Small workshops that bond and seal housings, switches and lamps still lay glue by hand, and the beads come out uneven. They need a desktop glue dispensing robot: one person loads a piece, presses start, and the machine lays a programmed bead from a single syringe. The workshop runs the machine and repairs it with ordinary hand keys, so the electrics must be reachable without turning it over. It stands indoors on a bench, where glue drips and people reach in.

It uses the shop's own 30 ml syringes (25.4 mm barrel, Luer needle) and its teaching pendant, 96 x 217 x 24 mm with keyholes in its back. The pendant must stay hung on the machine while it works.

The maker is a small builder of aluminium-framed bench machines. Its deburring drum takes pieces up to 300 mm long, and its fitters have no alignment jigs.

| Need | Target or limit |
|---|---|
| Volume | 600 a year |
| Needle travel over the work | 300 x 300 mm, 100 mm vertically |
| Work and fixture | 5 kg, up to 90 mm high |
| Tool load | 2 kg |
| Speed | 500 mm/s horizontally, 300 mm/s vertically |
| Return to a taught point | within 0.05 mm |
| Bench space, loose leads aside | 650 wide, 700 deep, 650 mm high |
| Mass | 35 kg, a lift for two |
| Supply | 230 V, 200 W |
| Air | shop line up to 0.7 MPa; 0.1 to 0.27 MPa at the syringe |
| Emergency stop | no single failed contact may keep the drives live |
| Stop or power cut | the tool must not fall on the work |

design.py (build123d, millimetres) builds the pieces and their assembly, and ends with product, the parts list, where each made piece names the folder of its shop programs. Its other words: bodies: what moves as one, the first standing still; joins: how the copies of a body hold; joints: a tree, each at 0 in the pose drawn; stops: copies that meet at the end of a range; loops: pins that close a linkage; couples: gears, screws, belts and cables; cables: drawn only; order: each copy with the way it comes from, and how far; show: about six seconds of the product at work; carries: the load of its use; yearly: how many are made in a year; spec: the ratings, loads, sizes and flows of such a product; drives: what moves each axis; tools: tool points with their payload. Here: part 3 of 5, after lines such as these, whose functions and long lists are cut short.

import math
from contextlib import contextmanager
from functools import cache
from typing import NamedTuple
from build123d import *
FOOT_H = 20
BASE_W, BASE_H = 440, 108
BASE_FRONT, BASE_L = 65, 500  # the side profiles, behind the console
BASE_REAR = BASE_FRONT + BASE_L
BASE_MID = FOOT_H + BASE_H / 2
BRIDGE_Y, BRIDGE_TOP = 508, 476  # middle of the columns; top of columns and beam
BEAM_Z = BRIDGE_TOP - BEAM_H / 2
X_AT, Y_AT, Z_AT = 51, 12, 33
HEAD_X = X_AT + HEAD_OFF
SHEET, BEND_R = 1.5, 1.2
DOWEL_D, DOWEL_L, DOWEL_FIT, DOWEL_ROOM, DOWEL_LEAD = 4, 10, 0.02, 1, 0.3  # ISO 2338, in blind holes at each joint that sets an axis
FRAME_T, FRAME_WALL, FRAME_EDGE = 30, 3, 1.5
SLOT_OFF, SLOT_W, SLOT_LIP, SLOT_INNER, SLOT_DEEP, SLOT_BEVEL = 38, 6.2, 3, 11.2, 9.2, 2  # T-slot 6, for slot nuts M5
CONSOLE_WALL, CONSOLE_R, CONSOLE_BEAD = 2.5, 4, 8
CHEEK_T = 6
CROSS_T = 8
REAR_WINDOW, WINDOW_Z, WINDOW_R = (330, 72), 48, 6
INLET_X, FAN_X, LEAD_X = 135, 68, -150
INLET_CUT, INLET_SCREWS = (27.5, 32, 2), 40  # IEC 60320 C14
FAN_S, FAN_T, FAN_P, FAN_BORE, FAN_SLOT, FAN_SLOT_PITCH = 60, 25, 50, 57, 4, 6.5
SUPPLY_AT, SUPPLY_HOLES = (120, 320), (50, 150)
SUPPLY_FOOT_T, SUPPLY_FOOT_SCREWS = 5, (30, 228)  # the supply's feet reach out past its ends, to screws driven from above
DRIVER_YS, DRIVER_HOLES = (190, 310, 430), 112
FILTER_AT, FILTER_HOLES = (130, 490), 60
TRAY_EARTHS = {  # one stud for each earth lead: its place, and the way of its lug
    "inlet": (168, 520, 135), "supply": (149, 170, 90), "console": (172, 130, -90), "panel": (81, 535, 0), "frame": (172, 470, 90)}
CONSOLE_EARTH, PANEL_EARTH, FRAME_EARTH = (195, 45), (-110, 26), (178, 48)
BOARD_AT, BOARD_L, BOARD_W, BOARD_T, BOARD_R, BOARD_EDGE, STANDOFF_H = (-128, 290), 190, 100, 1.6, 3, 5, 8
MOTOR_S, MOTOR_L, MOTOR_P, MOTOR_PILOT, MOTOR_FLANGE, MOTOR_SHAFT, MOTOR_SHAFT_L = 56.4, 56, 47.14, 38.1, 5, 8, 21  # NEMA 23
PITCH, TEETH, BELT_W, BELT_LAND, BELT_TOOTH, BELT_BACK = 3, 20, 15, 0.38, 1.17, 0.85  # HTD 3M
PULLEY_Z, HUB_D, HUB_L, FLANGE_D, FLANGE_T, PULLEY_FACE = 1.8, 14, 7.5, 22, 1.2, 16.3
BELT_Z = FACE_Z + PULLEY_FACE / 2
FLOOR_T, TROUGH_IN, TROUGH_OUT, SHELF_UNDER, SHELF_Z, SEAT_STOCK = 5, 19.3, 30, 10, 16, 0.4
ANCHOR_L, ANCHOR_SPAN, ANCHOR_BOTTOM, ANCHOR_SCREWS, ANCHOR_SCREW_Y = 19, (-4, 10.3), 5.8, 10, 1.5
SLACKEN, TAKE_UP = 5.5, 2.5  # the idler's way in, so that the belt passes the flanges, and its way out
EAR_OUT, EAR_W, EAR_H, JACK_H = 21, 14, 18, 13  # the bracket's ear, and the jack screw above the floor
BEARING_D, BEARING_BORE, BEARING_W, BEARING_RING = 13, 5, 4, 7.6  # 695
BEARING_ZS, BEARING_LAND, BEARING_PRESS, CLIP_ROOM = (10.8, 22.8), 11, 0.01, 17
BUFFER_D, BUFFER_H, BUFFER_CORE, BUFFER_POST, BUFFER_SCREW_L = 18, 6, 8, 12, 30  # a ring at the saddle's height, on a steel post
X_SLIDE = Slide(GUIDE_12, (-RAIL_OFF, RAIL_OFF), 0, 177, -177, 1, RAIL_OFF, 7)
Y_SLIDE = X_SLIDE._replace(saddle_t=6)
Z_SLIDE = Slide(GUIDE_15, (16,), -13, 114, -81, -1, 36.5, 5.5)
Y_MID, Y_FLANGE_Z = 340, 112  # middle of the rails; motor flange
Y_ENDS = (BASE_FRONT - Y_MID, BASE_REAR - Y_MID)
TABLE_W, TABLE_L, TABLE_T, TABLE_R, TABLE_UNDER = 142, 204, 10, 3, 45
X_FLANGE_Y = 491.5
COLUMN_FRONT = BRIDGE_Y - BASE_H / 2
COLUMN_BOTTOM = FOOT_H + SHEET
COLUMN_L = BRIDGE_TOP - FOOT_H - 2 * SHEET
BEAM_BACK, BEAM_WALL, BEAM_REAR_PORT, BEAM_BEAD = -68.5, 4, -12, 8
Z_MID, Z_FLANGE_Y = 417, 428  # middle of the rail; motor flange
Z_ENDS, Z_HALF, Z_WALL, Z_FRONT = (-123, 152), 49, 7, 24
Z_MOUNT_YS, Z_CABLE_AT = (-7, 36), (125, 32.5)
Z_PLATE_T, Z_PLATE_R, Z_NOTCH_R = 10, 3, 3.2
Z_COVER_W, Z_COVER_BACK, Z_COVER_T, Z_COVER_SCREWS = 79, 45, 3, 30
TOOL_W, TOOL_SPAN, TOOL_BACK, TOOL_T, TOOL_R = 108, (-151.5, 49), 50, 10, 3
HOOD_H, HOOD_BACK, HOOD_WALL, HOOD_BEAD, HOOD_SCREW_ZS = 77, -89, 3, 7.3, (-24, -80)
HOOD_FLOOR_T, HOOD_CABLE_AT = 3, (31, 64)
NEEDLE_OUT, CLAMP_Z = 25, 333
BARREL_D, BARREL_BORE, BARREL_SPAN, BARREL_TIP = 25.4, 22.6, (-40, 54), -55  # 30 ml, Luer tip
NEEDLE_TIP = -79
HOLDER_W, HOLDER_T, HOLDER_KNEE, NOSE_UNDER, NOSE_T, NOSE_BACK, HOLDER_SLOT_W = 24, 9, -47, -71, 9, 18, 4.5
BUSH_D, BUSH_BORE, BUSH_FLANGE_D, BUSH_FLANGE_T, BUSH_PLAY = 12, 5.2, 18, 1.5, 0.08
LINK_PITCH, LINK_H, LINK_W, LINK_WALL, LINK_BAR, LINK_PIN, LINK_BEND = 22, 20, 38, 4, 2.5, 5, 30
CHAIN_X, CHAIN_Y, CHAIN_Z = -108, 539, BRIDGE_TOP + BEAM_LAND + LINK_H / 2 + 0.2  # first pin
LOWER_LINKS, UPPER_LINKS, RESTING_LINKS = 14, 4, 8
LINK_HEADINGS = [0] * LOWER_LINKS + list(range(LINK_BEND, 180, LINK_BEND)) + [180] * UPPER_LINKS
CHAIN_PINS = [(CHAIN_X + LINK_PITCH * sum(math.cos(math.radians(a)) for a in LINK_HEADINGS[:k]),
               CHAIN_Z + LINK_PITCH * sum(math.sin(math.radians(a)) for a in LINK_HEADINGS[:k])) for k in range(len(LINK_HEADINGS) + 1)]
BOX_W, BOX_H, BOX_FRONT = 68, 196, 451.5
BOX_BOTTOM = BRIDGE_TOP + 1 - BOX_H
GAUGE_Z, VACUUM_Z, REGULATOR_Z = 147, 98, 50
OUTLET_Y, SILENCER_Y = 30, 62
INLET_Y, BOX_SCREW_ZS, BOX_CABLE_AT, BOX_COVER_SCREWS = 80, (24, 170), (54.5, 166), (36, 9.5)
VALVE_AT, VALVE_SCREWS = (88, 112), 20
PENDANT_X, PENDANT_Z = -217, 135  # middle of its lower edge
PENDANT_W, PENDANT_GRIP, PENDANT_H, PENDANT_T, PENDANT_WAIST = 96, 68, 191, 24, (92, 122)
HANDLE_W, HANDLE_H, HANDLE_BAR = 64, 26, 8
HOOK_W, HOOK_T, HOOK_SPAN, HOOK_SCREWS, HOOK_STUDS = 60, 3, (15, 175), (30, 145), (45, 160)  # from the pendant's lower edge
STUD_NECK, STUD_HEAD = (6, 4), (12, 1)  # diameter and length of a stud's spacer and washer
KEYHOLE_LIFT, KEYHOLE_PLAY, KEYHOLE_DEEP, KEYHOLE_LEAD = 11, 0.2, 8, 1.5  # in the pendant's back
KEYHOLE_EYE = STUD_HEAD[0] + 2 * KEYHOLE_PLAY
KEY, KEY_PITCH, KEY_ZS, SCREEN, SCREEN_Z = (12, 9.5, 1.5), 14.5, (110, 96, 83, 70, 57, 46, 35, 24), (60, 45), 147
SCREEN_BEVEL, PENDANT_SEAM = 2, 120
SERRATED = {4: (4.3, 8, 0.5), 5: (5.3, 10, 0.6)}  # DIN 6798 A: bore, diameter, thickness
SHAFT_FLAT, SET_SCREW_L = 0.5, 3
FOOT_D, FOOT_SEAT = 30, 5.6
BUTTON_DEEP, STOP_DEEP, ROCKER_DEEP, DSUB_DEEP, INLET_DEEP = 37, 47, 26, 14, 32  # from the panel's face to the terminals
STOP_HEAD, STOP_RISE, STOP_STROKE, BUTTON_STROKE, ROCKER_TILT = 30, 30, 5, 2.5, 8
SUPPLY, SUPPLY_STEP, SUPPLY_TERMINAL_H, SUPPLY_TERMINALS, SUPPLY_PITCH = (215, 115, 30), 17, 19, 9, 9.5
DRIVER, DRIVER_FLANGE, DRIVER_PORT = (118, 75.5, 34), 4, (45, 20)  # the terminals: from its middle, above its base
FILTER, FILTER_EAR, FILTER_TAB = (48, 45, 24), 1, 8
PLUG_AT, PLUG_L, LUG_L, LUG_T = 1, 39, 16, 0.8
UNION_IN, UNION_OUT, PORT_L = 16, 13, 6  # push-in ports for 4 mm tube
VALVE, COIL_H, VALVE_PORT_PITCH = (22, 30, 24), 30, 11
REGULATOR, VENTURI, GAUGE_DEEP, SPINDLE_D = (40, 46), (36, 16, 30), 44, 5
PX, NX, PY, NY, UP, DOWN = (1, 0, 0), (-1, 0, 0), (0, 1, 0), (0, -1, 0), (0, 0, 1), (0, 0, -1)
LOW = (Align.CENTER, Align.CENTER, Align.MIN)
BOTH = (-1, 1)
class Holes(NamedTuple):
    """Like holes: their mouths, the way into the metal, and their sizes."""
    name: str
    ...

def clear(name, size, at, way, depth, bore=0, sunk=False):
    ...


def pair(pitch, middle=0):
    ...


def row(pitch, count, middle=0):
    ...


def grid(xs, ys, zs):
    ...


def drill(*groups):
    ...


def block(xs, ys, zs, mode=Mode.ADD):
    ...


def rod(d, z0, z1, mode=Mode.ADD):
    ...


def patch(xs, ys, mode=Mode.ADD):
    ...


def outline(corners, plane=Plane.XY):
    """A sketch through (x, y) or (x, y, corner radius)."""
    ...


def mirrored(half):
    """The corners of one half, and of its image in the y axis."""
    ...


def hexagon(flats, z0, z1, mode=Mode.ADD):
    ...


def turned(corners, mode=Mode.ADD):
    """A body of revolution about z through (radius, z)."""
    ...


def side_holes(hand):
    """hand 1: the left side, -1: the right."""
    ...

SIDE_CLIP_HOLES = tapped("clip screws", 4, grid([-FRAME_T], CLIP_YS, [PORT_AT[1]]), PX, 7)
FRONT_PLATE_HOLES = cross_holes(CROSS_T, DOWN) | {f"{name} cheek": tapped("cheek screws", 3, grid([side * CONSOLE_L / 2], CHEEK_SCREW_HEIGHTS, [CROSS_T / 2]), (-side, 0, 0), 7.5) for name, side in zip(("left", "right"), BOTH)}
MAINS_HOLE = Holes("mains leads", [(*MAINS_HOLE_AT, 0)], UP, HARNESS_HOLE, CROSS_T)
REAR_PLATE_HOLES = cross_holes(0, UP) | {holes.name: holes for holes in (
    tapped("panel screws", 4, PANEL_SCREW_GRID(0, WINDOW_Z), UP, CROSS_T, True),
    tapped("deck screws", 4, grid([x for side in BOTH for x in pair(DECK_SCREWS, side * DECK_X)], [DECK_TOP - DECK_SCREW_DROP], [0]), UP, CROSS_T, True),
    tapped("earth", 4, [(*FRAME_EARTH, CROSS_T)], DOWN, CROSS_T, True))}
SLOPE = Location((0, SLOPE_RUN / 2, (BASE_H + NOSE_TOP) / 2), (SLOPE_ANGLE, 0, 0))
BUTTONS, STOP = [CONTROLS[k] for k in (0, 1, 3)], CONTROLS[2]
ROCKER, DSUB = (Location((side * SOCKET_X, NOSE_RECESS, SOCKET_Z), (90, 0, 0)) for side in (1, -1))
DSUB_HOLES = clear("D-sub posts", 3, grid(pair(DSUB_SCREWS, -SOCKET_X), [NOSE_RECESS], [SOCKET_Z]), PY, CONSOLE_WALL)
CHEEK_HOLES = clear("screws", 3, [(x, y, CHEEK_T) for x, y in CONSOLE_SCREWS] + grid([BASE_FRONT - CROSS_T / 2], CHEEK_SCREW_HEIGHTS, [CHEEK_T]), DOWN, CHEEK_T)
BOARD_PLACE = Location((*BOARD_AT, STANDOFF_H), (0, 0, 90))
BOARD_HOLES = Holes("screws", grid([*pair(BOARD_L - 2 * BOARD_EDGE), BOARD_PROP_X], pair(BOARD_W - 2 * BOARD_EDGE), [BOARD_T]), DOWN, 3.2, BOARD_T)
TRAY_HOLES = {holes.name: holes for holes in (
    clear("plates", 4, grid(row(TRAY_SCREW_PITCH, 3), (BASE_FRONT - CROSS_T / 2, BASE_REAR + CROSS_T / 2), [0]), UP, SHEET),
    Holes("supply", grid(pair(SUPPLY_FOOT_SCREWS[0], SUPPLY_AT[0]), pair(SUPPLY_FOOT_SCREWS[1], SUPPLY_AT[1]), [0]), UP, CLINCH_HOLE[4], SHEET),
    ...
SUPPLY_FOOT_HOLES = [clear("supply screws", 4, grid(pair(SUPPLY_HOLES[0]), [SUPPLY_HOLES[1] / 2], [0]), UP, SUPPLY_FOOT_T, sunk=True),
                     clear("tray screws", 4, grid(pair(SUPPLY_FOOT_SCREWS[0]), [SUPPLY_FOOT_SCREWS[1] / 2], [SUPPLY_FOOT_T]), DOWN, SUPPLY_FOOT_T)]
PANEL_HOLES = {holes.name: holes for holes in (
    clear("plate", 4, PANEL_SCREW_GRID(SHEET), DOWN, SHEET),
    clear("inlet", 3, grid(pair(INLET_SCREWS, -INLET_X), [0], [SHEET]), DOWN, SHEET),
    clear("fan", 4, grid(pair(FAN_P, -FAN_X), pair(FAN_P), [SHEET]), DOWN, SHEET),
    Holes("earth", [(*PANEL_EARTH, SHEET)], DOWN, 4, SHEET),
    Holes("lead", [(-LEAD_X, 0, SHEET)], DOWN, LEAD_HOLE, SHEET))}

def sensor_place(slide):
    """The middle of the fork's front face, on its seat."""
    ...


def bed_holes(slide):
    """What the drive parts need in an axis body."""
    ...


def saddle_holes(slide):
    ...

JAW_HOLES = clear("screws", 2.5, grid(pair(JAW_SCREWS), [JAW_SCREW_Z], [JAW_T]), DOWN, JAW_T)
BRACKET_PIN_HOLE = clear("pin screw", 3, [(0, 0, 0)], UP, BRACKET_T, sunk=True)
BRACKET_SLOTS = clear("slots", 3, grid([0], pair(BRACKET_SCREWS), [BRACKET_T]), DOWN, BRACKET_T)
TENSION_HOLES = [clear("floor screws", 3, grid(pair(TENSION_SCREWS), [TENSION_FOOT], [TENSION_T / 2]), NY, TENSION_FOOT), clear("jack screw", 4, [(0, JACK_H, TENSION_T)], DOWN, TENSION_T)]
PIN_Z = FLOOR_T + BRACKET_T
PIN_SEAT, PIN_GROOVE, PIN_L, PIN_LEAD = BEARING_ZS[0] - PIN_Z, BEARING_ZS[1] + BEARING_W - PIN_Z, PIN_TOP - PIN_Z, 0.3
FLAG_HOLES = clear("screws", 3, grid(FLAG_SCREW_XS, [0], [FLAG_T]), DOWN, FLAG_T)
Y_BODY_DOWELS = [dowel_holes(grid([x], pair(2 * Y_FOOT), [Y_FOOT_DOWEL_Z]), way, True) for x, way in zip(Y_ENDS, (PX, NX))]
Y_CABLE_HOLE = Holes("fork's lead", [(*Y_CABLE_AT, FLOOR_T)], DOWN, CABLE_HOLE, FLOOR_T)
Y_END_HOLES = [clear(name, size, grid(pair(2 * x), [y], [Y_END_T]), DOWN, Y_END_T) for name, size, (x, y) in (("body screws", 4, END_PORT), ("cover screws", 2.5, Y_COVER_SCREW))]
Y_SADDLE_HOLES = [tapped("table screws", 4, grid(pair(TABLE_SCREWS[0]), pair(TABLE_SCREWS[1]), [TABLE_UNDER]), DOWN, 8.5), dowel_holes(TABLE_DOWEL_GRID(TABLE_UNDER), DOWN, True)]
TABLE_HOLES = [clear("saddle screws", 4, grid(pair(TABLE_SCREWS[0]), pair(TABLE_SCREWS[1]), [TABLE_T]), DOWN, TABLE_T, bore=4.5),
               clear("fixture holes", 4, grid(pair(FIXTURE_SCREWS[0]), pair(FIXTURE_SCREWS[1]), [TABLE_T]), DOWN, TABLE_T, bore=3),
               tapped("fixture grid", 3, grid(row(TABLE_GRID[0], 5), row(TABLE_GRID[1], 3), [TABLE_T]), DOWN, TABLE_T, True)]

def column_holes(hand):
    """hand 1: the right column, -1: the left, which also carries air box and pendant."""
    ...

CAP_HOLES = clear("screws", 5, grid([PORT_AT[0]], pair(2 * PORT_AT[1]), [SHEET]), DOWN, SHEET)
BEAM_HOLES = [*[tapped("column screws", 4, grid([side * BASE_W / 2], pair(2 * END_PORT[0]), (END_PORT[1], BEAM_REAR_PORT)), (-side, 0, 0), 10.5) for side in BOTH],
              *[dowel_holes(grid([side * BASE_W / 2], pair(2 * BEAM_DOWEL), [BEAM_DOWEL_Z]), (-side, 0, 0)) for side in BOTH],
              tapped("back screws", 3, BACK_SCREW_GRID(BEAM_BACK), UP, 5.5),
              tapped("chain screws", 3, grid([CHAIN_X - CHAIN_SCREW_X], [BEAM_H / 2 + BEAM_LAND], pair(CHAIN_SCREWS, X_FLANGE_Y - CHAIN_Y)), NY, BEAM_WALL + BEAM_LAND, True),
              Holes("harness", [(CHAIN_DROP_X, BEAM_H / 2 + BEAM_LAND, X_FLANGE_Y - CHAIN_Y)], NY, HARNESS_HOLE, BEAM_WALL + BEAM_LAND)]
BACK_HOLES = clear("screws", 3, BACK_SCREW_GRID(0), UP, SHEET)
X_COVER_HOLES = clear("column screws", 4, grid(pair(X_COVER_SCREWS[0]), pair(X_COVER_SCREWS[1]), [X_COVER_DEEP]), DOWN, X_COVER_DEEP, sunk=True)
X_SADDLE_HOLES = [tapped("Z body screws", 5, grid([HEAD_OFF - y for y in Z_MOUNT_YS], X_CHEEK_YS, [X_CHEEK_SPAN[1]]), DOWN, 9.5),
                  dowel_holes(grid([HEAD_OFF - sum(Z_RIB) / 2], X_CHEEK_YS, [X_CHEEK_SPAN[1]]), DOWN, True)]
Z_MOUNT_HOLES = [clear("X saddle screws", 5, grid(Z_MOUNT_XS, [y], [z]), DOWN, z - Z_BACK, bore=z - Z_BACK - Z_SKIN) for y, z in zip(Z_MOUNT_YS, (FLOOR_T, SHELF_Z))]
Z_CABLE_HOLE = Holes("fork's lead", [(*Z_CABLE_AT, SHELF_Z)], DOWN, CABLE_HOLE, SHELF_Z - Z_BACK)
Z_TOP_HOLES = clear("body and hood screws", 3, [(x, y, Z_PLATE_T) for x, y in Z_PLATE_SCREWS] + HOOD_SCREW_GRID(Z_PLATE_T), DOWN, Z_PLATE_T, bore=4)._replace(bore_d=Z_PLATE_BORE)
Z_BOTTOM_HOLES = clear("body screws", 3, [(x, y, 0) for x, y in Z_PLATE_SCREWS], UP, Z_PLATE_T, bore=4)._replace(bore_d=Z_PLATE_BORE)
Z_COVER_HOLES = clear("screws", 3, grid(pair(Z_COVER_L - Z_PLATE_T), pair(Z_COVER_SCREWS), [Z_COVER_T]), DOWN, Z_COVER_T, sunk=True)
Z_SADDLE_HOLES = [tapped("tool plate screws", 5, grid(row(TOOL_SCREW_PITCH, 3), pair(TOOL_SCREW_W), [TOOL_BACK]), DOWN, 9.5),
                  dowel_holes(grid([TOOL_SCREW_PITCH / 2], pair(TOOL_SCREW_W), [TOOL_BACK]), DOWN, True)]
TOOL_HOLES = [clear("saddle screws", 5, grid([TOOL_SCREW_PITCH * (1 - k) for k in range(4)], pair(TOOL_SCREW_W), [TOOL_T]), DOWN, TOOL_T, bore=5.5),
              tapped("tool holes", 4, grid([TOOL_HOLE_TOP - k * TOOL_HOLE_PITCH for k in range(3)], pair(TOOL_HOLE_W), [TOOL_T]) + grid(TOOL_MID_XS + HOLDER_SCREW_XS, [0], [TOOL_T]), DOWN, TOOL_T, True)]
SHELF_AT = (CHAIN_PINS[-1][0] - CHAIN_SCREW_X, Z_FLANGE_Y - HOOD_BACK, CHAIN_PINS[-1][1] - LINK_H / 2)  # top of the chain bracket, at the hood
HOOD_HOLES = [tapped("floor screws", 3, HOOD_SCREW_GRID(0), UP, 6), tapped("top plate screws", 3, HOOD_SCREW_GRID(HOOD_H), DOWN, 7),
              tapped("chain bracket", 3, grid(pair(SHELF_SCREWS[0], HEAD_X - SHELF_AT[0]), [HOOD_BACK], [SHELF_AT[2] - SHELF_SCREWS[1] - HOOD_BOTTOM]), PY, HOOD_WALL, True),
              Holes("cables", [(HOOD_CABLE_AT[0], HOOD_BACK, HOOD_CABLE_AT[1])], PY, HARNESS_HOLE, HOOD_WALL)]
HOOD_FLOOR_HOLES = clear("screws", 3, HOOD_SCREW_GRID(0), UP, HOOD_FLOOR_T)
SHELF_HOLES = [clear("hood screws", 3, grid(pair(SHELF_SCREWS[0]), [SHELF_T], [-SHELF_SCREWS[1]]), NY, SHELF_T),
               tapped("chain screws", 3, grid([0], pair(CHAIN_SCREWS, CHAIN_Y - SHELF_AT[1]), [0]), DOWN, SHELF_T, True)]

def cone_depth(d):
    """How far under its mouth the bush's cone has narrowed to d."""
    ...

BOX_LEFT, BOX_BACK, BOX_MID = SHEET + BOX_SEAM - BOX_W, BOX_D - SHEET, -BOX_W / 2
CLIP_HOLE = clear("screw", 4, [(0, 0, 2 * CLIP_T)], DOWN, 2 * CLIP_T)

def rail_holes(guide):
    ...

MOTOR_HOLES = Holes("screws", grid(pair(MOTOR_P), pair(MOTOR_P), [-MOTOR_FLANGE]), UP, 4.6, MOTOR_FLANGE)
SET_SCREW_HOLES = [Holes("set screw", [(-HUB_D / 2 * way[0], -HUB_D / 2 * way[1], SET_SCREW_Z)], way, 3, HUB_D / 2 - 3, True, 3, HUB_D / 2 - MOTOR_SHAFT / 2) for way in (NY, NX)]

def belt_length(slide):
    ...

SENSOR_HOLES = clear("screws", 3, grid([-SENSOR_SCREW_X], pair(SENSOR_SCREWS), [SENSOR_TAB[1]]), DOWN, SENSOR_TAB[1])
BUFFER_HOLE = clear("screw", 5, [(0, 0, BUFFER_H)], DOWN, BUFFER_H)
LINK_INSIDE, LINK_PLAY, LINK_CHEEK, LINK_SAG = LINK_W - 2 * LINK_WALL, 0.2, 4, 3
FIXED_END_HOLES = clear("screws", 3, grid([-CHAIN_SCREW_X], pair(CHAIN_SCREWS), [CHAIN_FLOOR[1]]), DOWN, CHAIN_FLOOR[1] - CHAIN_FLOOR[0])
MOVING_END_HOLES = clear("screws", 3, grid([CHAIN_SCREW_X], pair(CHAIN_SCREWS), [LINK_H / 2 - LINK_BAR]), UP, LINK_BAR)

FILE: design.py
def make_dsub_post():
    with BuildPart() as post:
        hexagon(4.75, 0, 4.8)
        rod(3, -6, 0)
        rod(2.8, 1, 4.8, Mode.SUBTRACT)
    return post.part


# ================================================================ electrics in the base
SUPPLY_THREADS = Holes("tray screws", grid(pair(SUPPLY_HOLES[0]), pair(SUPPLY_HOLES[1]), [0]), UP, 4, 4, False, 4, 4)
SUPPLY_TERMINAL_Y, SUPPLY_TERMINAL_XS = (SUPPLY_STEP - SUPPLY[0]) / 2, row(SUPPLY_PITCH, SUPPLY_TERMINALS, 10)


def make_power_supply():
    length, width, height = SUPPLY
    front = -length / 2
    with BuildPart() as supply:
        block(pair(width), (front + SUPPLY_STEP, length / 2), (0, height))
        block(pair(width), pair(length), (0, SHEET))
        block(pair(SUPPLY_TERMINALS * SUPPLY_PITCH, 10), (front + 2, front + SUPPLY_STEP), (0, SUPPLY_TERMINAL_H - 2))
        with Locations(*grid(SUPPLY_TERMINAL_XS, [SUPPLY_TERMINAL_Y], [0])):
            Cylinder(3.3, SUPPLY_TERMINAL_H, align=LOW)
        with BuildSketch(Plane.XY.offset(height)):
            with Locations((0, SUPPLY_STEP / 2)):
                with GridLocations(34, 12, 3, 15):
                    Rectangle(28, 4)
        extrude(amount=-1, mode=Mode.SUBTRACT)
        drill(SUPPLY_THREADS)
    return supply.part


DRIVER_SCREWS = clear("screws", 4, grid(pair(DRIVER_HOLES), [0], [DRIVER_FLANGE]), DOWN, DRIVER_FLANGE)


def make_stepper_driver():
    length, width, height = DRIVER
    with BuildPart() as driver:
        block(pair(length), pair(width), (0, DRIVER_FLANGE))
        block(pair(length - 18), pair(width), (0, height))
        for xs in ((-46, -18), (-2, 42)):  # signal terminals; supply and motor terminals
            block(xs, (-DRIVER_PORT[0], 0), pair(12, DRIVER_PORT[1]))
        for x in row(8, 11):
            block(pair(3, x), (-10, width / 2 - 6), (height - 1, height), Mode.SUBTRACT)
        drill(DRIVER_SCREWS)
    return driver.part


FILTER_SCREWS = clear("screws", 4, grid(pair(FILTER_HOLES), [0], [FILTER_EAR]), DOWN, FILTER_EAR)


def make_mains_filter():
    length, width, height = FILTER
    with BuildPart() as can:
        block(pair(length), pair(width), (0, height))
        fillet(can.edges().filter_by(Axis.Z), 3)
        block(pair(FILTER_HOLES + 10), pair(14), (0, FILTER_EAR))
        for x, y, _ in grid(pair(6), pair(30), [0]):
            block(pair(0.8, x), pair(6.3, y), (height, height + FILTER_TAB))
        drill(FILTER_SCREWS)
    return can.part


INLET_HOLES = clear("screws", 3, grid(pair(INLET_SCREWS), [0], [3]), DOWN, 3, sunk=True)
INLET_PINS = [(-7, 3), (7, 3), (0, 7)]


def make_mains_inlet():
    with BuildPart() as inlet:
        extrude(outline(mirrored([(15.5, -18, 2), (25, -4, 4), (25, 4, 4), (15.5, 18, 2)])), 3)
        with BuildSketch():
            RectangleRounded(INLET_CUT[0] - 0.4, INLET_CUT[1] - 0.4, INLET_CUT[2] + 0.3)
        extrude(amount=-24)
        extrude(outline(mirrored([(12.3, -3.3), (12.3, 8.3), (7.3, 13.3)]), Plane.XY.offset(3)), 16.5, dir=DOWN, mode=Mode.SUBTRACT)
        block(pair(24), (-14, -6), (2, 3), Mode.SUBTRACT)  # fuse drawer
        for x, y in INLET_PINS:
            block(pair(2, x), pair(4, y), (-14, 1.5))
            block(pair(0.8, x), pair(6.3, y), (-INLET_DEEP, -24))
        drill(INLET_HOLES)
    return inlet.part


def make_fan():
    with BuildPart() as fan:
        with BuildSketch(Plane.XY, Plane.XY.offset(FAN_T - 4)):
            RectangleRounded(FAN_S, FAN_S, 4)
        extrude(amount=4)
        rod(FAN_S - 0.4, 0, FAN_T)
        with GridLocations(FAN_P, FAN_P, 2, 2):
            Cylinder(4.5, FAN_T, align=LOW)
        rod(FAN_BORE, 0, FAN_T, Mode.SUBTRACT)
        rod(31, 0, FAN_T - 1)
        block(pair(FAN_BORE + 1), pair(4), (0, 3))
        with Locations(*[Rot(0, 0, 360 / 7 * k) * Location((21, 0, 14), (50, 0, 0)) for k in range(7)]):
            Box(12, 18, 1)
        drill(Holes("screws", grid(pair(FAN_P), pair(FAN_P), [0]), UP, 4.3, FAN_T))
    return fan.part


def make_pendant_socket():
    """From the panel's back."""
    with BuildPart() as socket:
        turned([(0, -12), (5, -12), (5, -7.5), (8, -7.5), (8, -2.5), (9.5, -2.5), (9.5, 0), (8, 0), (8, 11.5), (6.6, 11.5), (6.6, PLUG_AT), (0, PLUG_AT)])
    return socket.part


def make_pendant_plug():
    with BuildPart() as plug:
        turned([(0, 0), (6.45, 0), (6.45, 10.5), (8, 10.5), (8, 3.5), (9.5, 3.5), (9.5, 14), (8.5, 14), (8.5, 28), (5.5, 31), (5.5, PLUG_L), (0, PLUG_L)])
    return plug.part


# ================================================================ pendant: x across, y up, z from its back
def pendant_outline(inset=0):
    grip, wide = PENDANT_GRIP / 2 - inset, PENDANT_W / 2 - inset
    return outline(mirrored([(grip, inset, 10), (grip + 2, PENDANT_WAIST[0], 30), (wide, PENDANT_WAIST[1], 30), (wide, PENDANT_H - inset, 9)]))


KEY_COLOURS = ["W=W", "NNNB", "NONB", "NNNR", "WWWB", "WWWB", "WWWB", "WWWB"]  # white, wide, brown, orange, blue, red
KEYS = [(colour, (-1.5, 0, 1.5)[k] * KEY_PITCH if len(keys) == 3 else row(KEY_PITCH, 4)[k], z) for keys, z in zip(KEY_COLOURS, KEY_ZS) for k, colour in enumerate(keys)]
PENDANT_SPLIT, PENDANT_FACE, PENDANT_LEAD = 9, PENDANT_T - 1, (-PENDANT_GRIP / 2, 16, 12)


def make_pendant_back():
    half, top = HANDLE_W / 2, PENDANT_H + HANDLE_H
    with BuildPart() as back:
        extrude(pendant_outline(), PENDANT_SPLIT)
        extrude(outline(mirrored([(half, PENDANT_H - 1), (half - 3, top, 7)])), HANDLE_BAR)
        extrude(outline(mirrored([(half - HANDLE_BAR, PENDANT_H + 2, 2), (half - HANDLE_BAR - 2, top - HANDLE_BAR, 3)])), HANDLE_BAR, mode=Mode.SUBTRACT)
        for y in HOOK_STUDS:  # keyholes
            for width, z0, z1 in ((STUD_NECK[0] + 2 * KEYHOLE_PLAY, 0, STUD_NECK[1]), (KEYHOLE_EYE, STUD_NECK[1] - KEYHOLE_PLAY, KEYHOLE_DEEP)):
                with BuildSketch(Plane.XY.offset(z0)):
                    with Locations((0, y - (KEYHOLE_LIFT + KEYHOLE_PLAY) / 2)):
                        SlotCenterToCenter(KEYHOLE_LIFT - KEYHOLE_PLAY, width, rotation=90)
                extrude(amount=z1 - z0, mode=Mode.SUBTRACT)
            with Locations((0, y - KEYHOLE_LIFT)):
                Cylinder(KEYHOLE_EYE / 2, STUD_NECK[1], align=LOW, mode=Mode.SUBTRACT)
                Cone(KEYHOLE_EYE / 2 + KEYHOLE_LEAD, KEYHOLE_EYE / 2, KEYHOLE_LEAD, align=LOW, mode=Mode.SUBTRACT)
    return back.part


def make_pendant_front():
    with BuildPart() as front:
        extrude(Pos(0, 0, PENDANT_SPLIT) * pendant_outline(), PENDANT_T - PENDANT_SPLIT)
        fillet(front.faces().sort_by(Axis.Z)[-1].edges(), 4)
        with BuildSketch(Plane.XY.offset(PENDANT_T)):
            with Locations((0, (KEY_ZS[0] + KEY_ZS[-1]) / 2)):
                RectangleRounded(4 * KEY_PITCH + 1, KEY_ZS[0] - KEY_ZS[-1] + KEY_PITCH, 2)
            patch(pair(PENDANT_W), pair(1, PENDANT_SEAM))
        extrude(amount=PENDANT_FACE - PENDANT_T, mode=Mode.SUBTRACT)
        for z, more in ((PENDANT_FACE, 0), (PENDANT_T, SCREEN_BEVEL)):
            with BuildSketch(Plane.XY.offset(z)):
                with Locations((0, SCREEN_Z)):
                    RectangleRounded(SCREEN[0] + 2 * more, SCREEN[1] + 2 * more, 2 + more)
        loft(ruled=True, mode=Mode.SUBTRACT)
    return front.part


def make_pendant_tile(width, height, thickness):
    """A key, or the window of the screen."""
    with BuildPart() as tile:
        with BuildSketch():
            RectangleRounded(width, height, 2)
        extrude(amount=thickness)
    return tile.part


# ================================================================ air: z = 0 is the box's outer face
def push_in_ports(*ports):
    for at, way in ports:
        with Locations(Plane(at, z_dir=way)):
            Cylinder(4.5, PORT_L, align=LOW)
            Cylinder(2.05, PORT_L, align=LOW, mode=Mode.SUBTRACT)


def make_gauge_case():
    with BuildPart() as case:
        turned([(2.05, -GAUGE_DEEP), (4.8, -GAUGE_DEEP), (4.8, -24), (21, -24, 2), (21, 0), (23, 0), (23, 5, 2.5), (19.5, 5), (19.5, -2), (0, -2), (0, PORT_L - GAUGE_DEEP), (2.05, PORT_L - GAUGE_DEEP)])
    return case.part


def make_gauge_clamp():
    with BuildPart() as clamp:
        extrude(outline(mirrored([(24.5, -25.5, 2), (24.5, -SHEET), (23, -SHEET), (23, -24)]), Plane.XZ), 8, both=True)
        rod(9.6, -25.5, -24, Mode.SUBTRACT)
    return clamp.part


def make_gauge_dial():
    with BuildPart() as dial:
        rod(39, -2, 1)
        with BuildSketch(Plane.XY.offset(1)):
            with PolarLocations(16, 21, -45, 270, endpoint=True):
                Rectangle(3, 0.5)
        extrude(amount=-0.4, mode=Mode.SUBTRACT)
        rod(1.5, 1, 2.4)
    return dial.part


def make_gauge_pointer():
    with BuildPart() as pointer:
        rod(4, 1, 2.4)
        extrude(outline([(-7, -1.2), (15, -0.3), (15, 0.3), (-7, 1.2)], Plane.XY.offset(1.8)), 0.6)
        rod(1.5, 1, 2.4, Mode.SUBTRACT)
    return pointer.part


def make_gauge_window():
    with BuildPart() as window:
        rod(39, 3.5, 4.5)
    return window.part


VENTURI_PORTS = {name: ((x, 0, -VENTURI[2]), DOWN) for name, x in zip(("exhaust", "supply", "vacuum"), row(VENTURI[0] / 3, 3))}
REGULATOR_PORTS = {"in": ((0, -12, -REGULATOR[1]), DOWN), "out": ((10, 10, -REGULATOR[1]), DOWN), "gauge": ((-10, 10, -REGULATOR[1]), DOWN), "venturi": ((0, 0, -REGULATOR[1]), DOWN)}
VALVE_PORTS = {"supply": ((-VALVE[0] / 2, 0, -VALVE[2] / 2), DOWN), "out": ((-VALVE[0] / 2, -VALVE[1] / 2, VALVE_PORT_PITCH / 2), NY), "exhaust": ((-VALVE[0] / 2, -VALVE[1] / 2, -VALVE_PORT_PITCH / 2), NY)}
VALVE_HOLES = clear("screws", 3, grid([-VALVE[0]], pair(VALVE_SCREWS), [0]), PX, VALVE[0], bore=3.2)

def make_venturi():
    with BuildPart() as venturi:
        block(pair(VENTURI[0]), pair(VENTURI[1]), (-VENTURI[2], -SHEET))
        rod(10, -SHEET, 6)
        rod(SPINDLE_D + 0.06, -10, 6, Mode.SUBTRACT)
        push_in_ports(*VENTURI_PORTS.values())
    return venturi.part


def make_venturi_spindle():
    with BuildPart() as spindle:
        rod(SPINDLE_D, -10, 16)
    return spindle.part


def make_knob(d, z0, z1, flutes):
    with BuildPart() as knob:
        turned([(0, z0), (d / 2, z0), (d / 2, z1, 0.08 * d), (0, z1)])
        with Locations((0, 0, (z0 + z1) / 2 - 3)):
            with PolarLocations(d / 2 + 0.2, flutes):
                Cylinder(0.05 * d, z1 - z0, align=LOW, mode=Mode.SUBTRACT)
        rod(SPINDLE_D, z0, z0 + 7, Mode.SUBTRACT)
    return knob.part


def make_regulator():
    with BuildPart() as regulator:
        block(pair(REGULATOR[0]), pair(REGULATOR[0]), (-REGULATOR[1], -SHEET))
        chamfer(regulator.edges().filter_by(Axis.Z), 3)
        rod(30, -SHEET, 9)
        rod(24, 9, 13)
        rod(SPINDLE_D - 0.06, 13, 20)
        push_in_ports(*REGULATOR_PORTS.values())
    return regulator.part


def make_valve():
    width, length, height = VALVE
    with BuildPart() as valve:
        block((-width, 0), pair(length - 2), (height / 2, height / 2 + COIL_H))
        fillet(valve.edges().filter_by(Axis.Z), 3)
        block((-width, 0), pair(length), pair(height))
        push_in_ports(*VALVE_PORTS.values())
        drill(VALVE_HOLES)
    return valve.part


def make_bulkhead_union():
    with BuildPart() as union:
        hexagon(14, 0, 4)
        turned([(0, -UNION_IN), (4.5, -UNION_IN), (4.5, -10), (6, -10), (6, 0), (5, 0), (5, UNION_OUT - 3), (3.5, UNION_OUT - 3), (3.5, UNION_OUT - 1.5), (5, UNION_OUT - 1.5), (5, UNION_OUT), (0, UNION_OUT)])
        rod(4.1, -UNION_IN, UNION_OUT, Mode.SUBTRACT)
    return union.part


def make_silencer():
    with BuildPart() as silencer:
        hexagon(15, 0, 4)
        turned([(2.05, -UNION_IN), (4.5, -UNION_IN), (4.5, -10), (6, -10), (6, 5.5, 1), (0, 5.5), (0, 0), (2.05, 0)])
    return silencer.part


# ================================================================ syringe
LUER_D, HUB_SPAN, HUB_DS, CAP_TOP = 4.2, (-47, -66), (7.4, 6.6, 4), 84  # the hub at its mouth, at its shoulder and at its nose
BUSH_TOP = NOSE_UNDER + NOSE_T + BUSH_FLANGE_T


def make_barrel():
    low, high = BARREL_SPAN
    r, inner = BARREL_D / 2, BARREL_BORE / 2
    with BuildPart() as barrel:
        with BuildSketch(Plane.XY.offset(high - 2)):
            RectangleRounded(33, BARREL_D + 1, 9)
        extrude(amount=2)
        rod(BARREL_BORE, high - 2, high, Mode.SUBTRACT)
        turned([(1.1, BARREL_TIP), (LUER_D / 2, BARREL_TIP), (LUER_D / 2, HUB_SPAN[0]), (4.5, HUB_SPAN[0]), (4.5, low - 4), (r, low, 2), (r, high), (inner, high), (inner, low + 1), (1.1, low - 4)])
    return barrel.part


def make_piston():
    with BuildPart() as piston:
        turned([(0, BARREL_SPAN[0] - 2.5), (BARREL_BORE / 2, BARREL_SPAN[0] + 2), (BARREL_BORE / 2, BARREL_SPAN[0] + 14), (BARREL_BORE / 2 - 1, BARREL_SPAN[0] + 14), (BARREL_BORE / 2 - 1, BARREL_SPAN[0] + 3), (0, BARREL_SPAN[0] - 1)])
    return piston.part


def make_needle_hub():
    mouth, shoulder, nose = HUB_DS
    with BuildPart() as hub:
        turned([(0.45, HUB_SPAN[1]), (nose / 2, HUB_SPAN[1]), *[(d / 2, BUSH_TOP - cone_depth(d)) for d in (nose, shoulder)], (mouth / 2, HUB_SPAN[0]),
                (LUER_D / 2, HUB_SPAN[0]), (LUER_D / 2, BARREL_TIP - 1), (0.45, BARREL_TIP - 3)])
    return hub.part


def make_needle():
    with BuildPart() as needle:
        rod(0.9, NEEDLE_TIP, BUSH_TOP)
        rod(0.6, NEEDLE_TIP, BUSH_TOP, Mode.SUBTRACT)
    return needle.part


SEAL_Z, SEAL_CORD = BARREL_SPAN[1] - 5, 2


def make_syringe_cap():
    """Its two wings hook under the barrel's flange."""
    top, plug = BARREL_SPAN[1], BARREL_BORE / 2 - 0.2
    groove = BARREL_BORE / 2 - 0.85 * SEAL_CORD
    with BuildPart() as cap:
        with BuildSketch(Plane.XY.offset(top - 4.5)):
            RectangleRounded(38, 20, 4)
        extrude(amount=11)
        block(pair(33.4), pair(20), (top - 2, top), Mode.SUBTRACT)
        block(pair(BARREL_D + 2), pair(20), (top - 4.5, top), Mode.SUBTRACT)
        turned([(0, top - 8), (plug, top - 8), (plug, SEAL_Z - 1.3), (groove, SEAL_Z - 1.3), (groove, SEAL_Z + 1.3), (plug, SEAL_Z + 1.3), (plug, top), (12.5, top), (12.5, top + 6.5),
                (9, top + 9), (4.5, top + 17), (4.5, top + 20), (6, top + 21), (6, CAP_TOP, 2.5), (0, CAP_TOP)])
        rod(2.5, top - 8, CAP_TOP, Mode.SUBTRACT)
        rod(4.1, CAP_TOP - PORT_L, CAP_TOP, Mode.SUBTRACT)
    return cap.part


def make_cap_seal():
    with BuildPart() as seal:
        Torus(BARREL_BORE / 2 - 0.85 * SEAL_CORD + SEAL_CORD / 2, SEAL_CORD / 2)
    return seal.part


# ================================================================ where everything goes, and in which order
PLACES, BODIES, JOINS, JOINTS, COUPLES, STOPS, DRIVES = {}, {"frame": []}, [], [], [], [], []
FLIP, HALF_TURN = Rot(180, 0, 0), Rot(0, 0, 180)


def tidy(vector):
    return [round(v, 4) + 0.0 for v in vector]


def world(frame, point=(0, 0, 0)):
    return (frame * Pos(*point)).position


def turn(frame, way):
    return world(frame, way) - frame.position


def facing(origin, z_dir, x_dir=PX):
    return Location(Plane(origin, x_dir=x_dir, z_dir=z_dir))


def across(frame, x):
    """The plane of an axis body's section."""
    return frame * Location(Plane.YZ.offset(x))


def place(name, places, body="frame"):
    """Adds copies of a piece to a body, and gives their names."""
    places = [places] if isinstance(places, Location) else places
    names = [f"{name}-{len(PLACES.setdefault(name, [])) + k + 1}" for k in range(len(places))]
    PLACES[name] += places
    BODIES.setdefault(body, []).extend(names)
    return names


def put(names, way=None, travel=0, **more):
    return {"put": names, **({"from": tidy(way), "travel": travel} if way else {}), **more}


def fit(name, places, way=None, travel=0, body="frame"):
    return put(place(name, places, body), way, travel)


def group(name, steps, way, travel):
    """Steps that are done aside, and the step that brings the whole in."""
    return [{"group": name, "steps": steps}, put([f"@{name}"], way, travel)]


def at_holes(frame, holes, inward=0):
    return [frame * Location(Plane(Vector(p) + Vector(holes.way) * inward, z_dir=-Vector(holes.way))) for p in holes.at]


def screws(kind, size, length, frames, holes, body="frame"):
    frames = [frames] if isinstance(frames, Location) else frames
    places = [at for frame in frames for at in at_holes(frame, holes, holes.bore_depth)]
    return fit(f"{kind} screw M{size}x{length}", places, -turn(frames[0], holes.way), length + holes.bore_depth + 2, body)


def bonded(kind, size, length, frames, holes):
    """Screws on serrated washers: the joint carries the protective earth."""
    frames, way = [frames] if isinstance(frames, Location) else frames, Vector(holes.way)
    raised = holes._replace(at=[tuple(Vector(p) - way * SERRATED[size][2]) for p in holes.at])
    return [fit(f"Serrated washer M{size}", [at for frame in frames for at in at_holes(frame, holes)], -turn(frames[0], way), 5), screws(kind, size, length, frames, raised)]


def pressed(name, places, seat, way, body="frame"):
    step = fit(name, places, way, 15, body)
    JOINS.extend([copy, seat, "press"] for copy in step["put"])
    return step


def dowels(frame, holes, seat, body="frame"):
    return pressed("Dowel", at_holes(frame, holes, DOWEL_L / 2), seat, -turn(frame, holes.way), body)


def joint(name, kind, on, at, axis, **more):
    JOINTS.append({"name": name, "type": kind, "on": on, "moves": more.pop("moves", name), "at": tidy(at), "axis": tidy(axis), **more})


def axis_steps(name, slide, frame, at, on, moves, saddle, saddle_dowels, speed):
    """Rails, motor, idler, belt, sensor, buffers and saddle of one axis. All its screws get a medium thread locker."""
    guide, out, ahead = slide.guide, turn(frame, UP), turn(frame, PX)
    sledge, handed = frame * Pos(at, 0), Rot(0, 0, 90 - 90 * slide.hand)
    ends = [-guide.travel / 2 - at, guide.travel / 2 - at]
    steps = []
    for y in slide.rails:
        rail, holes = frame * Pos(0, y, slide.seat), rail_holes(guide)
        riders = place(f"Rail block {guide.width}", [rail * Pos(at + x, 0) for x in guide.blocks], moves)
        covered = [k for k, p in enumerate(holes.at) if any(abs(p[0] - at - x) < guide.block_l / 2 + 4 for x in guide.blocks)]
        length = guide.height
        steps += [put(place(f"Rail {guide.width}", rail, on) + riders, out, 40),
                  screws("Cap", 3, length, rail, holes.only(*[k for k in range(guide.holes) if k not in covered]), on),
                  {**screws("Cap", 3, length, rail, holes.only(*covered), on), "aside": {rider: tidy(ahead * ends[0]) for rider in riders}}]

    motor = frame * Pos(slide.motor_x, slide.belt_y) * Rot(0, 0, -90 if slide.hand > 0 else 180)
    unit = "Motor" if slide.hand > 0 else "Brake motor"
    stator, rotor = place(f"{unit} stator", motor, on), place(f"{unit} rotor", motor, f"{name} motor")
    brake = [] if slide.hand > 0 else place("Brake", motor * Pos(0, 0, -MOTOR_L), on)
    pulley = place("Pulley", motor, f"{name} motor")
    set_screws = [fit("Set screw M3x3", at_holes(motor, holes, HUB_D / 2 - MOTOR_SHAFT / 2 - SET_SCREW_L + flat), -turn(motor, holes.way), 8, f"{name} motor") for holes, flat in zip(SET_SCREW_HOLES, (SHAFT_FLAT, 0))]
    steps += [*group(f"{name} motor unit", [put(stator + rotor + brake), put(pulley, out, 30), *set_screws], -out, 100), screws("Cap", 4, 12, motor, MOTOR_HOLES, on)]

    idler = frame * Pos(slide.idler_x, slide.belt_y)
    bracket, wheel = idler * Pos(0, 0, FLOOR_T), place("Idler wheel", idler, f"{name} idler")
    outer, inner = (place(f"Bearing {ring} ring", [idler * Pos(0, 0, z) for z in BEARING_ZS], body) for ring, body in (("outer", f"{name} idler"), ("inner", on)))
    bearings = [put([a, b], out * side, 10) for a, b, side in zip(outer, inner, BOTH)]
    JOINS.extend([ring, *wheel, "press"] for ring in outer)
    steps += [*group(f"{name} idler unit", [
        fit("Idler bracket", bracket, body=on), fit("Idler pin", idler * Pos(0, 0, PIN_Z), out, 10, on), screws("Countersunk", 3, 8, bracket, BRACKET_PIN_HOLE, on),
        *group(f"{name} idler wheel", [put(wheel), bearings[0], fit("Bearing spacer", idler * Pos(0, 0, BEARING_ZS[0] + BEARING_W), out, 15, on), bearings[1]], out, 25),
        fit("E-clip", idler * Pos(0, 0, PIN_Z + PIN_GROOVE), body=on) | {"path": [tidy(ahead * 4.8), tidy(out * 5)]}], out, 40)]

    belt = place(f"Belt {belt_length(slide)}", idler * Pos(0, 0, BELT_Z), on)
    clamp = sledge * Pos(0, slide.belt_y) * handed
    anchor, jaw = place("Belt anchor", clamp, moves), clamp * facing((0, ANCHOR_SPAN[1], 0), PY, NX)
    sensor, flag = frame * sensor_place(slide), sledge * Pos(-slide.hand * guide.saddle_l / 2, slide.flag_y, slide.top) * handed
    posts, holes = [frame * Pos(*p) for p in bed_holes(slide)["buffers"].at], saddle_holes(slide)
    rings = [post * Pos(0, 0, guide.total) for post in posts]
    buffers, tension = place("Buffer", rings, on), bracket * facing((-EAR_OUT - TAKE_UP, 0, 0), NX, NY)
    clamped = [put(anchor), put(belt, in_place="wound"), fit("Belt jaw", jaw, turn(jaw, UP), 10, moves), screws("Button", 2.5, 8, jaw, JAW_HOLES, moves)]
    steps += [*group(f"{name} belt", clamped, out, 30),
              fit("Tension block", tension, out, 30, on), screws("Cap", 3, 10, tension, TENSION_HOLES[0], on),
              screws("Hex", 4, 16, tension, TENSION_HOLES[1], on), screws("Cap", 3, 8, bracket, BRACKET_SLOTS, on),
              fit("Home sensor", sensor, out, 30, on), screws("Cap", 3, 8, sensor, SENSOR_HOLES, on), fit(f"Buffer post {guide.total}", posts, out, 30, on),
              *[put([buffer, *place("Buffer core", ring, on)], out, 30) for buffer, ring in zip(buffers, rings)], screws("Button", 5, BUFFER_SCREW_L, rings, BUFFER_HOLE, on),
              *group(f"{name} saddle", [fit(saddle, sledge, body=moves), dowels(sledge, saddle_dowels, f"{saddle}-1", moves)], out, 40),
              screws("Cap", 3, 6, sledge, holes["blocks"], moves), screws("Cap", 4, 10, sledge, holes["anchor"], moves),
              fit("Flag", flag, out, 30, moves), screws("Button", 3, 5, flag, FLAG_HOLES, moves)]

    joint(name, "slide", on, world(sledge, (0, slide.rails[0], slide.seat + guide.height)), ahead, moves=moves, range=ends)
    joint(f"{name} motor", "hinge", on, motor.position, out)
    joint(f"{name} idler", "hinge", on, world(idler, (0, 0, BELT_Z)), out)
    STOPS.extend({"joint": name, "at": end, "between": [f"{saddle}-1", buffer]} for end, buffer in zip(ends, buffers))
    COUPLES.extend([{"follows": f"{name} motor", "drive": name, "ratio": -slide.hand * 360 / (PITCH * TEETH), "between": pulley + anchor, "belt": belt[0]},
                    {"follows": f"{name} idler", "drive": f"{name} motor", "between": wheel + pulley, "belt": belt[0]}])
    # 1.2 N m on a pulley of 60 mm a turn holds 126 N; half of that is left at speed.
    DRIVES.append({"joint": name, "by": stator + rotor, "rated": 60, "peak": 120, "speed": speed, "brake": bool(brake)})
    return steps


Y_FRAME = facing((0, Y_MID, Y_FLANGE_Z), UP, PY)
X_FRAME = facing((0, X_FLANGE_Y, BEAM_Z), NY)
Z_FRAME = facing((HEAD_X, Z_FLANGE_Y, Z_MID), NY, UP)
FLOOR = Pos(0, 0, FOOT_H)
SIDES = [Pos(side * BASE_W / 2, BASE_FRONT, BASE_MID) for side in BOTH]
FRONT, REAR = facing((0, BASE_FRONT, FOOT_H), NY), facing((0, BASE_REAR + CROSS_T, FOOT_H), NY)
CLIPS = [SIDES[1] * facing(p, NX, DOWN) for p in SIDE_CLIP_HOLES.at]
PANEL = facing((0, BASE_REAR + CROSS_T, FOOT_H + WINDOW_Z), PY, NX)
PANEL_OUTSIDE = PANEL * Pos(0, 0, SHEET)
SUPPLY_SEAT, FILTER_PLACE, *DRIVER_PLACES = (FLOOR * Pos(x, y, SHEET) for x, y in (SUPPLY_AT, FILTER_AT, *[(0, y) for y in DRIVER_YS]))
SUPPLY_PLACE, SUPPLY_FEET = SUPPLY_SEAT * Pos(0, 0, SUPPLY_FOOT_T), [SUPPLY_SEAT, SUPPLY_SEAT * HALF_TURN]
EARTH_SEATS = {  # the face that each ring terminal is screwed to, with x along its lead
    **{f"tray to {name}": FLOOR * Pos(x, y, SHEET) * Rot(0, 0, way) for name, (x, y, way) in TRAY_EARTHS.items()},
    "console": FLOOR * Pos(*CONSOLE_EARTH, CONSOLE_WALL) * HALF_TURN, "panel": PANEL * facing((*PANEL_EARTH, 0), DOWN, NY), "frame": REAR * facing((*FRAME_EARTH, CROSS_T), UP, PY)}
LUGS = {name: seat * Pos(0, 0, SERRATED[4][2]) for name, seat in EARTH_SEATS.items()}
BOX = Pos(-BASE_W / 2 - FRAME_T, BOX_FRONT, BOX_BOTTOM)
GAUGE, VACUUM, PRESSURE = (BOX * facing((BOX_MID, 0, z), NY) for z in (GAUGE_Z, VACUUM_Z, REGULATOR_Z))
OUTLET, SILENCER, AIR_INLET = BOX * Pos(BOX_MID, OUTLET_Y, BOX_H), BOX * Pos(BOX_MID, SILENCER_Y, BOX_H), BOX * Pos(BOX_MID, INLET_Y, 0) * FLIP
VALVE_PLACE = BOX * Pos(-STANDOFF_H, *VALVE_AT)
PENDANT = facing((PENDANT_X, COLUMN_FRONT - HOOK_T, PENDANT_Z), NY)
TOOL = Z_FRAME * Pos(Z_AT, 0, TOOL_BACK)
SYRINGE = Pos(HEAD_X, Z_FLANGE_Y - TOOL_BACK - TOOL_T - NEEDLE_OUT, CLAMP_Z)
LEAD_PLUGS = {"x fork": facing((-182, 502, 455), PX, PY), "z fork": facing((HEAD_X - Z_CABLE_AT[1], 474, Z_MID + Z_CABLE_AT[0]), PY),
              "brake": facing((57, 480, 557), PY), "valve": BOX * facing((-19, *BOX_CABLE_AT), PX, PY)}
LINKS = [Location((x, CHAIN_Y, z), (0, -heading, 0)) for (x, z), heading in zip(CHAIN_PINS, [*LINK_HEADINGS, 180])]
LINK_BODIES = ["frame" if k < RESTING_LINKS else f"link {k + 1}" for k in range(len(LINK_HEADINGS))]  # links that never lift count as frame


def lug_steps(name):
    """One lead on one fastening, between two serrated washers."""
    up = turn(LUGS[name], UP)
    return [fit("Serrated washer M4", EARTH_SEATS[name], up, 15), fit("Ring terminal", LUGS[name], up, 15), fit("Serrated washer M4", LUGS[name] * Pos(0, 0, LUG_T), up, 15)]


def earth_steps(name, seat, wall=SHEET):
    up = turn(LUGS[name], UP)
    return [pressed("Earth stud", EARTH_SEATS[name] * Pos(0, 0, -wall), seat, -up), *lug_steps(name), fit("Nut M4", LUGS[name] * Pos(0, 0, LUG_T + SERRATED[4][2]), up, 15)]


def base_steps():
    nuts = [facing((side * (BASE_W / 2 - SLOT_LIP), y, z), (side, 0, 0), NY) for side in BOTH for y in pair(2 * SLOT_OFF, BRIDGE_Y) for z in pair(2 * SLOT_OFF, BASE_MID)]
    rear_plate = [fit("Rear plate", REAR), dowels(REAR, REAR_PLATE_HOLES["dowels"], "Rear plate-1"), *lug_steps("frame"),
                  fit("Button screw M4x8", LUGS["frame"] * Pos(0, 0, LUG_T + SERRATED[4][2]), NY, 10)]
    right_side = [fit("Base side right", SIDES[1]), fit("Cable clip", CLIPS, NX, 10), screws("Button", 4, 8, CLIPS, CLIP_HOLE)]
    y_body = [fit("Y body", Y_FRAME), *[dowels(Y_FRAME, holes, "Y body-1") for holes in Y_BODY_DOWELS]]
    return [fit("Front plate", FRONT), dowels(FRONT, FRONT_PLATE_HOLES["dowels"], "Front plate-1"), pressed("Deep grommet", at_holes(FRONT, MAINS_HOLE), "Front plate-1", PY),
            fit("Base side left", SIDES[0], PY, 20), *group("right side", right_side, PY, 20), *bonded("Cap", 5, 20, FRONT, FRONT_PLATE_HOLES["side screws"]),
            *group("y body", y_body, PY, 20), *bonded("Cap", 4, 16, FRONT, FRONT_PLATE_HOLES["Y body screws"]), fit("Slot nut", nuts, PY, 115),
            *group("rear plate", rear_plate, PY, 20), *bonded("Button", 5, 20, REAR, REAR_PLATE_HOLES["side screws"]), *bonded("Cap", 4, 16, REAR, REAR_PLATE_HOLES["Y body screws"])]


def table_steps():
    ends = [across(Y_FRAME, Y_ENDS[0]) * Rot(0, 180, 0), across(Y_FRAME, Y_ENDS[1])]
    table = Y_FRAME * Pos(Y_AT, 0, TABLE_UNDER)
    plate = lambda end: [fit("Y end plate", end, turn(end, UP), 20), screws("Cap", 4, 12, end, Y_END_HOLES[0])]
    return [pressed("Grommet", at_holes(Y_FRAME, Y_CABLE_HOLE), "Y body-1", UP), *axis_steps("y", Y_SLIDE, Y_FRAME, Y_AT, "frame", "table", "Y saddle", Y_SADDLE_HOLES[1], 500),
            *plate(ends[0]), fit("Y cover", Y_FRAME, UP, 30), *plate(ends[1]), *[screws("Button", 2.5, 10, end, Y_END_HOLES[1]) for end in ends],
            fit("Table", table, UP, 20, "table"), screws("Cap", 4, 12, table, TABLE_HOLES[0], "table")]


def console_steps():
    up, stop, rocker, dsub = turn(SLOPE, UP), FLOOR * STOP, FLOOR * ROCKER, FLOOR * DSUB
    behind = lambda at: at * Pos(0, 0, -CONSOLE_WALL) * FLIP
    steps = [fit("Console", FLOOR), *earth_steps("console", "Console-1", CONSOLE_WALL)]
    for name, at in zip(("glue button", "reset button", "start button"), BUTTONS):
        steps += [put(place("Button body", FLOOR * at) + place("Button cap", FLOOR * at, name), up, 45), fit("Button nut", behind(FLOOR * at), -up, 38)]
        joint(name, "slide", "frame", world(FLOOR * at), -up, range=[0, BUTTON_STROKE])
    joint("stop button", "slide", "frame", world(stop, (0, 0, STOP_RISE)), -up, range=[0, STOP_STROKE])
    pivot = rocker * Pos(0, 0, 1.1)
    joint("rocker", "hinge", "frame", pivot.position, turn(rocker, PY), range=[0, 2 * ROCKER_TILT])
    housing = place("Rocker housing", rocker)
    JOINS.append([*housing, "Console-1", "snap"])
    steps += [fit("Stop collar", stop, up, 10), put(place("Stop body", stop) + place("Stop head", stop, "stop button"), up, 45), fit("Stop nut", behind(stop), -up, 15), fit("Stop contacts", stop, -up, 10),
              put(housing + place("Rocker", pivot * Rot(0, -ROCKER_TILT, 0), "rocker"), NY, 30),
              put(place("Serial socket shell", dsub) + place("Serial socket insert", dsub), PY, 20), fit("Serial socket post", at_holes(FLOOR, DSUB_HOLES), NY, 10)]
    steps = group("console", steps, NY, 70)
    for side, holes in zip(BOTH, (CHEEK_HOLES.flipped(), CHEEK_HOLES)):
        cheek = FLOOR * Location(Plane.YZ.offset(side * (BASE_W - CHEEK_T) / 2 - CHEEK_T / 2))
        steps += [fit("Cheek", cheek, (side, 0, 0), 15), screws("Button", 3, 12, cheek, holes)]
    return steps


def column_steps(name, side):
    """A column goes sideways on to its dowels."""
    column, holes = Pos(side * BASE_W / 2, BRIDGE_Y, COLUMN_BOTTOM), column_holes(side)
    under, over = (column * Pos(0, 0, z) * Rot(0, 0, 90 - 90 * side) for z in (-SHEET, COLUMN_L))
    capped = [fit(name, column), dowels(column, holes["dowels"], f"{name}-1"), fit("Column cap", under, DOWN, 10), screws("Button", 5, 10, under, CAP_HOLES.flipped()),
              fit("Column cap", over, UP, 10), screws("Button", 5, 10, over, CAP_HOLES)]
    return [*group(name.lower(), capped, (side, 0, 0), 20), screws("Cap", 5, 20, column, holes["base"])]


def beam_screws(side):
    column, holes = Pos(side * BASE_W / 2, BRIDGE_Y, COLUMN_BOTTOM), column_holes(side)
    return [screws("Cap", 4, 20, column, holes["beam front"]), screws("Cap", 4, 12, column, holes["beam rear"])]


def bridge_steps():
    cover = facing((0, COLUMN_FRONT, BEAM_Z), NY)
    x_axis = [fit("Beam", X_FRAME), *axis_steps("x", X_SLIDE, X_FRAME, X_AT, "frame", "carriage", "X saddle", X_SADDLE_HOLES[1], 500), fit("Lead plug", LEAD_PLUGS["x fork"], PY, 70)]
    return [*column_steps("Column left", -1), *group("x axis", x_axis, PX, 20), *beam_screws(-1), *column_steps("Column right", 1), *beam_screws(1),
            fit("X cover", cover, NY, 30), screws("Countersunk", 4, 16, cover, X_COVER_HOLES)]


def head_steps():
    top, bottom = across(Z_FRAME, Z_ENDS[1]), across(Z_FRAME, Z_ENDS[0] - Z_PLATE_T)
    hood, floor = (across(Z_FRAME, Z_ENDS[1] - HOOD_H - t) for t in (0, HOOD_FLOOR_T))
    shelf, cover = Pos(*SHELF_AT), Z_FRAME * Pos(sum(Z_ENDS) / 2, 0, Z_COVER_BACK)
    hood_steps = [fit("Motor hood", hood, body="carriage"), pressed("Harness grommet", at_holes(hood, HOOD_HOLES[-1]), "Motor hood-1", PY, "carriage"),
                  fit("Hood floor", floor, DOWN, 10, "carriage"), screws("Cap", 3, 8, floor, HOOD_FLOOR_HOLES, "carriage"),
                  fit("Chain bracket", shelf, PY, 10, "carriage"), screws("Button", 3, 6, shelf, SHELF_HOLES[0], "carriage")]
    body = [fit("Z body", Z_FRAME, body="carriage"), pressed("Long grommet", at_holes(Z_FRAME, Z_CABLE_HOLE), "Z body-1", NY, "carriage"),
            pressed("Grommet", at_holes(Z_FRAME, Z_CABLE_HOLE.flipped()), "Z body-1", PY, "carriage")]
    return [*group("z body", body, NY, 20), *[screws("Cap", 5, 12, Z_FRAME, holes, "carriage") for holes in Z_MOUNT_HOLES],
            *axis_steps("z", Z_SLIDE, Z_FRAME, Z_AT, "carriage", "head", "Z saddle", Z_SADDLE_HOLES[1], 300),
            *group("hood", hood_steps, PY, 80), fit("Lead plug", [LEAD_PLUGS["z fork"], LEAD_PLUGS["brake"]], UP, 40, "carriage"),
            fit("Z top plate", top, UP, 15, "carriage"), screws("Cap", 3, 12, top, Z_TOP_HOLES, "carriage"), fit("Z bottom plate", bottom, DOWN, 15, "carriage"), screws("Cap", 3, 12, bottom, Z_BOTTOM_HOLES, "carriage"),
            fit("Z guard", cover * FLIP * Rot(0, 0, 90), NY, 20, "carriage"), fit("Z cover", cover, NY, 20, "carriage"), screws("Countersunk", 3, 8, cover, Z_COVER_HOLES, "carriage"),
            fit("Tool plate", TOOL, NY, 15, "head"), screws("Cap", 5, 12, TOOL, TOOL_HOLES[0].only(0, 1, 2, 3), "head")]


def chain_steps():
    steps = [pressed("Deep grommet", at_holes(X_FRAME, BEAM_HOLES[-1]), "Beam-1", UP), fit("Chain fixed end", LINKS[0], UP, 30), screws("Button", 3, 8, LINKS[0], FIXED_END_HOLES),
             fit("Chain moving end", LINKS[-1], UP, 30, "carriage"), screws("Button", 3, 6, LINKS[-1], MOVING_END_HOLES, "carriage")]
    for k, (link, body) in enumerate(zip(LINKS, LINK_BODIES)):
        steps.append(put(place("Chain link", link, body), in_place="opened"))
        if body != "frame":
            bend = LINK_HEADINGS[k] - LINK_HEADINGS[k - 1]
            joint(body, "hinge", LINK_BODIES[k - 1], link.position, NY, range=[-LINK_SAG * (k > RESTING_LINKS) - bend, LINK_BEND + LINK_SAG - bend], limp=True)
    return steps

def tray_steps():
    holes, tray = TRAY_HOLES, "Tray-1"
    board = FLOOR * BOARD_PLACE
    steps = [fit("Tray", FLOOR), pressed("Clinch nut M4", at_holes(FLOOR, holes["drivers"]) + at_holes(FLOOR, holes["filter"]) + at_holes(FLOOR, holes["supply"]), tray, DOWN),
             pressed("Standoff", [FLOOR * Pos(*p) for p in holes["board"].at], tray, DOWN), *[step for name in TRAY_EARTHS for step in earth_steps(f"tray to {name}", tray)],
             *group("supply", [fit("Power supply", SUPPLY_PLACE), fit("Supply foot", SUPPLY_FEET, DOWN, 10), screws("Countersunk", 4, 8, SUPPLY_FEET, SUPPLY_FOOT_HOLES[0])], UP, 20),
             screws("Button", 4, 10, SUPPLY_FEET, SUPPLY_FOOT_HOLES[1]),
             fit("Stepper driver", DRIVER_PLACES, UP, 20), screws("Cap", 4, 8, DRIVER_PLACES, DRIVER_SCREWS),
             fit("Mains filter", FILTER_PLACE, UP, 20), screws("Button", 4, 5, FILTER_PLACE, FILTER_SCREWS),
             fit("Controller board", board, UP, 20), screws("Button", 3, 6, board, BOARD_HOLES)]
    feet = [side * Pos(*p) for side, hand in zip(SIDES, (1, -1)) for p in side_holes(hand)["feet"].at]
    return [*group("electrics", steps, DOWN, 50), screws("Button", 4, 8, FLOOR, holes["plates"]),
            fit("Foot", feet, DOWN, 10), screws("Cap", 5, 16, feet, clear("screw", 5, [(0, 0, -FOOT_SEAT)], UP, FOOT_SEAT))]


def rear_steps():
    holes, inlet, socket, back = PANEL_HOLES, PANEL_OUTSIDE * Pos(-INLET_X, 0), PANEL * Pos(-LEAD_X, 0), X_FRAME * Pos(0, 0, BEAM_BACK - SHEET)
    nuts = lambda name, inward: [at * FLIP for at in at_holes(PANEL, holes[name], inward)]
    steps = [fit("Rear panel", PANEL), *earth_steps("panel", "Rear panel-1"), fit("Mains inlet", inlet, PY, 40), screws("Countersunk", 3, 8, inlet, INLET_HOLES), fit("Nut M3", nuts("inlet", SHEET), NY, 40),
             fit("Fan", PANEL * Pos(-FAN_X, 0) * FLIP, NY, 10), screws("Button", 4, 30, PANEL, holes["fan"]), fit("Nut M4", nuts("fan", SHEET + FAN_T), NY, 10),
             fit("Pendant socket", socket, NY, 20), fit("Pendant socket nut", socket * Pos(0, 0, SHEET), PY, 15)]
    return [*group("rear panel", steps, PY, 45), screws("Button", 4, 8, PANEL, holes["plate"]), fit("Pendant plug", socket * Pos(0, 0, PLUG_AT), PY, 20),
            fit("Beam back", back, PY, 10), screws("Button", 3, 6, back, BACK_HOLES)]
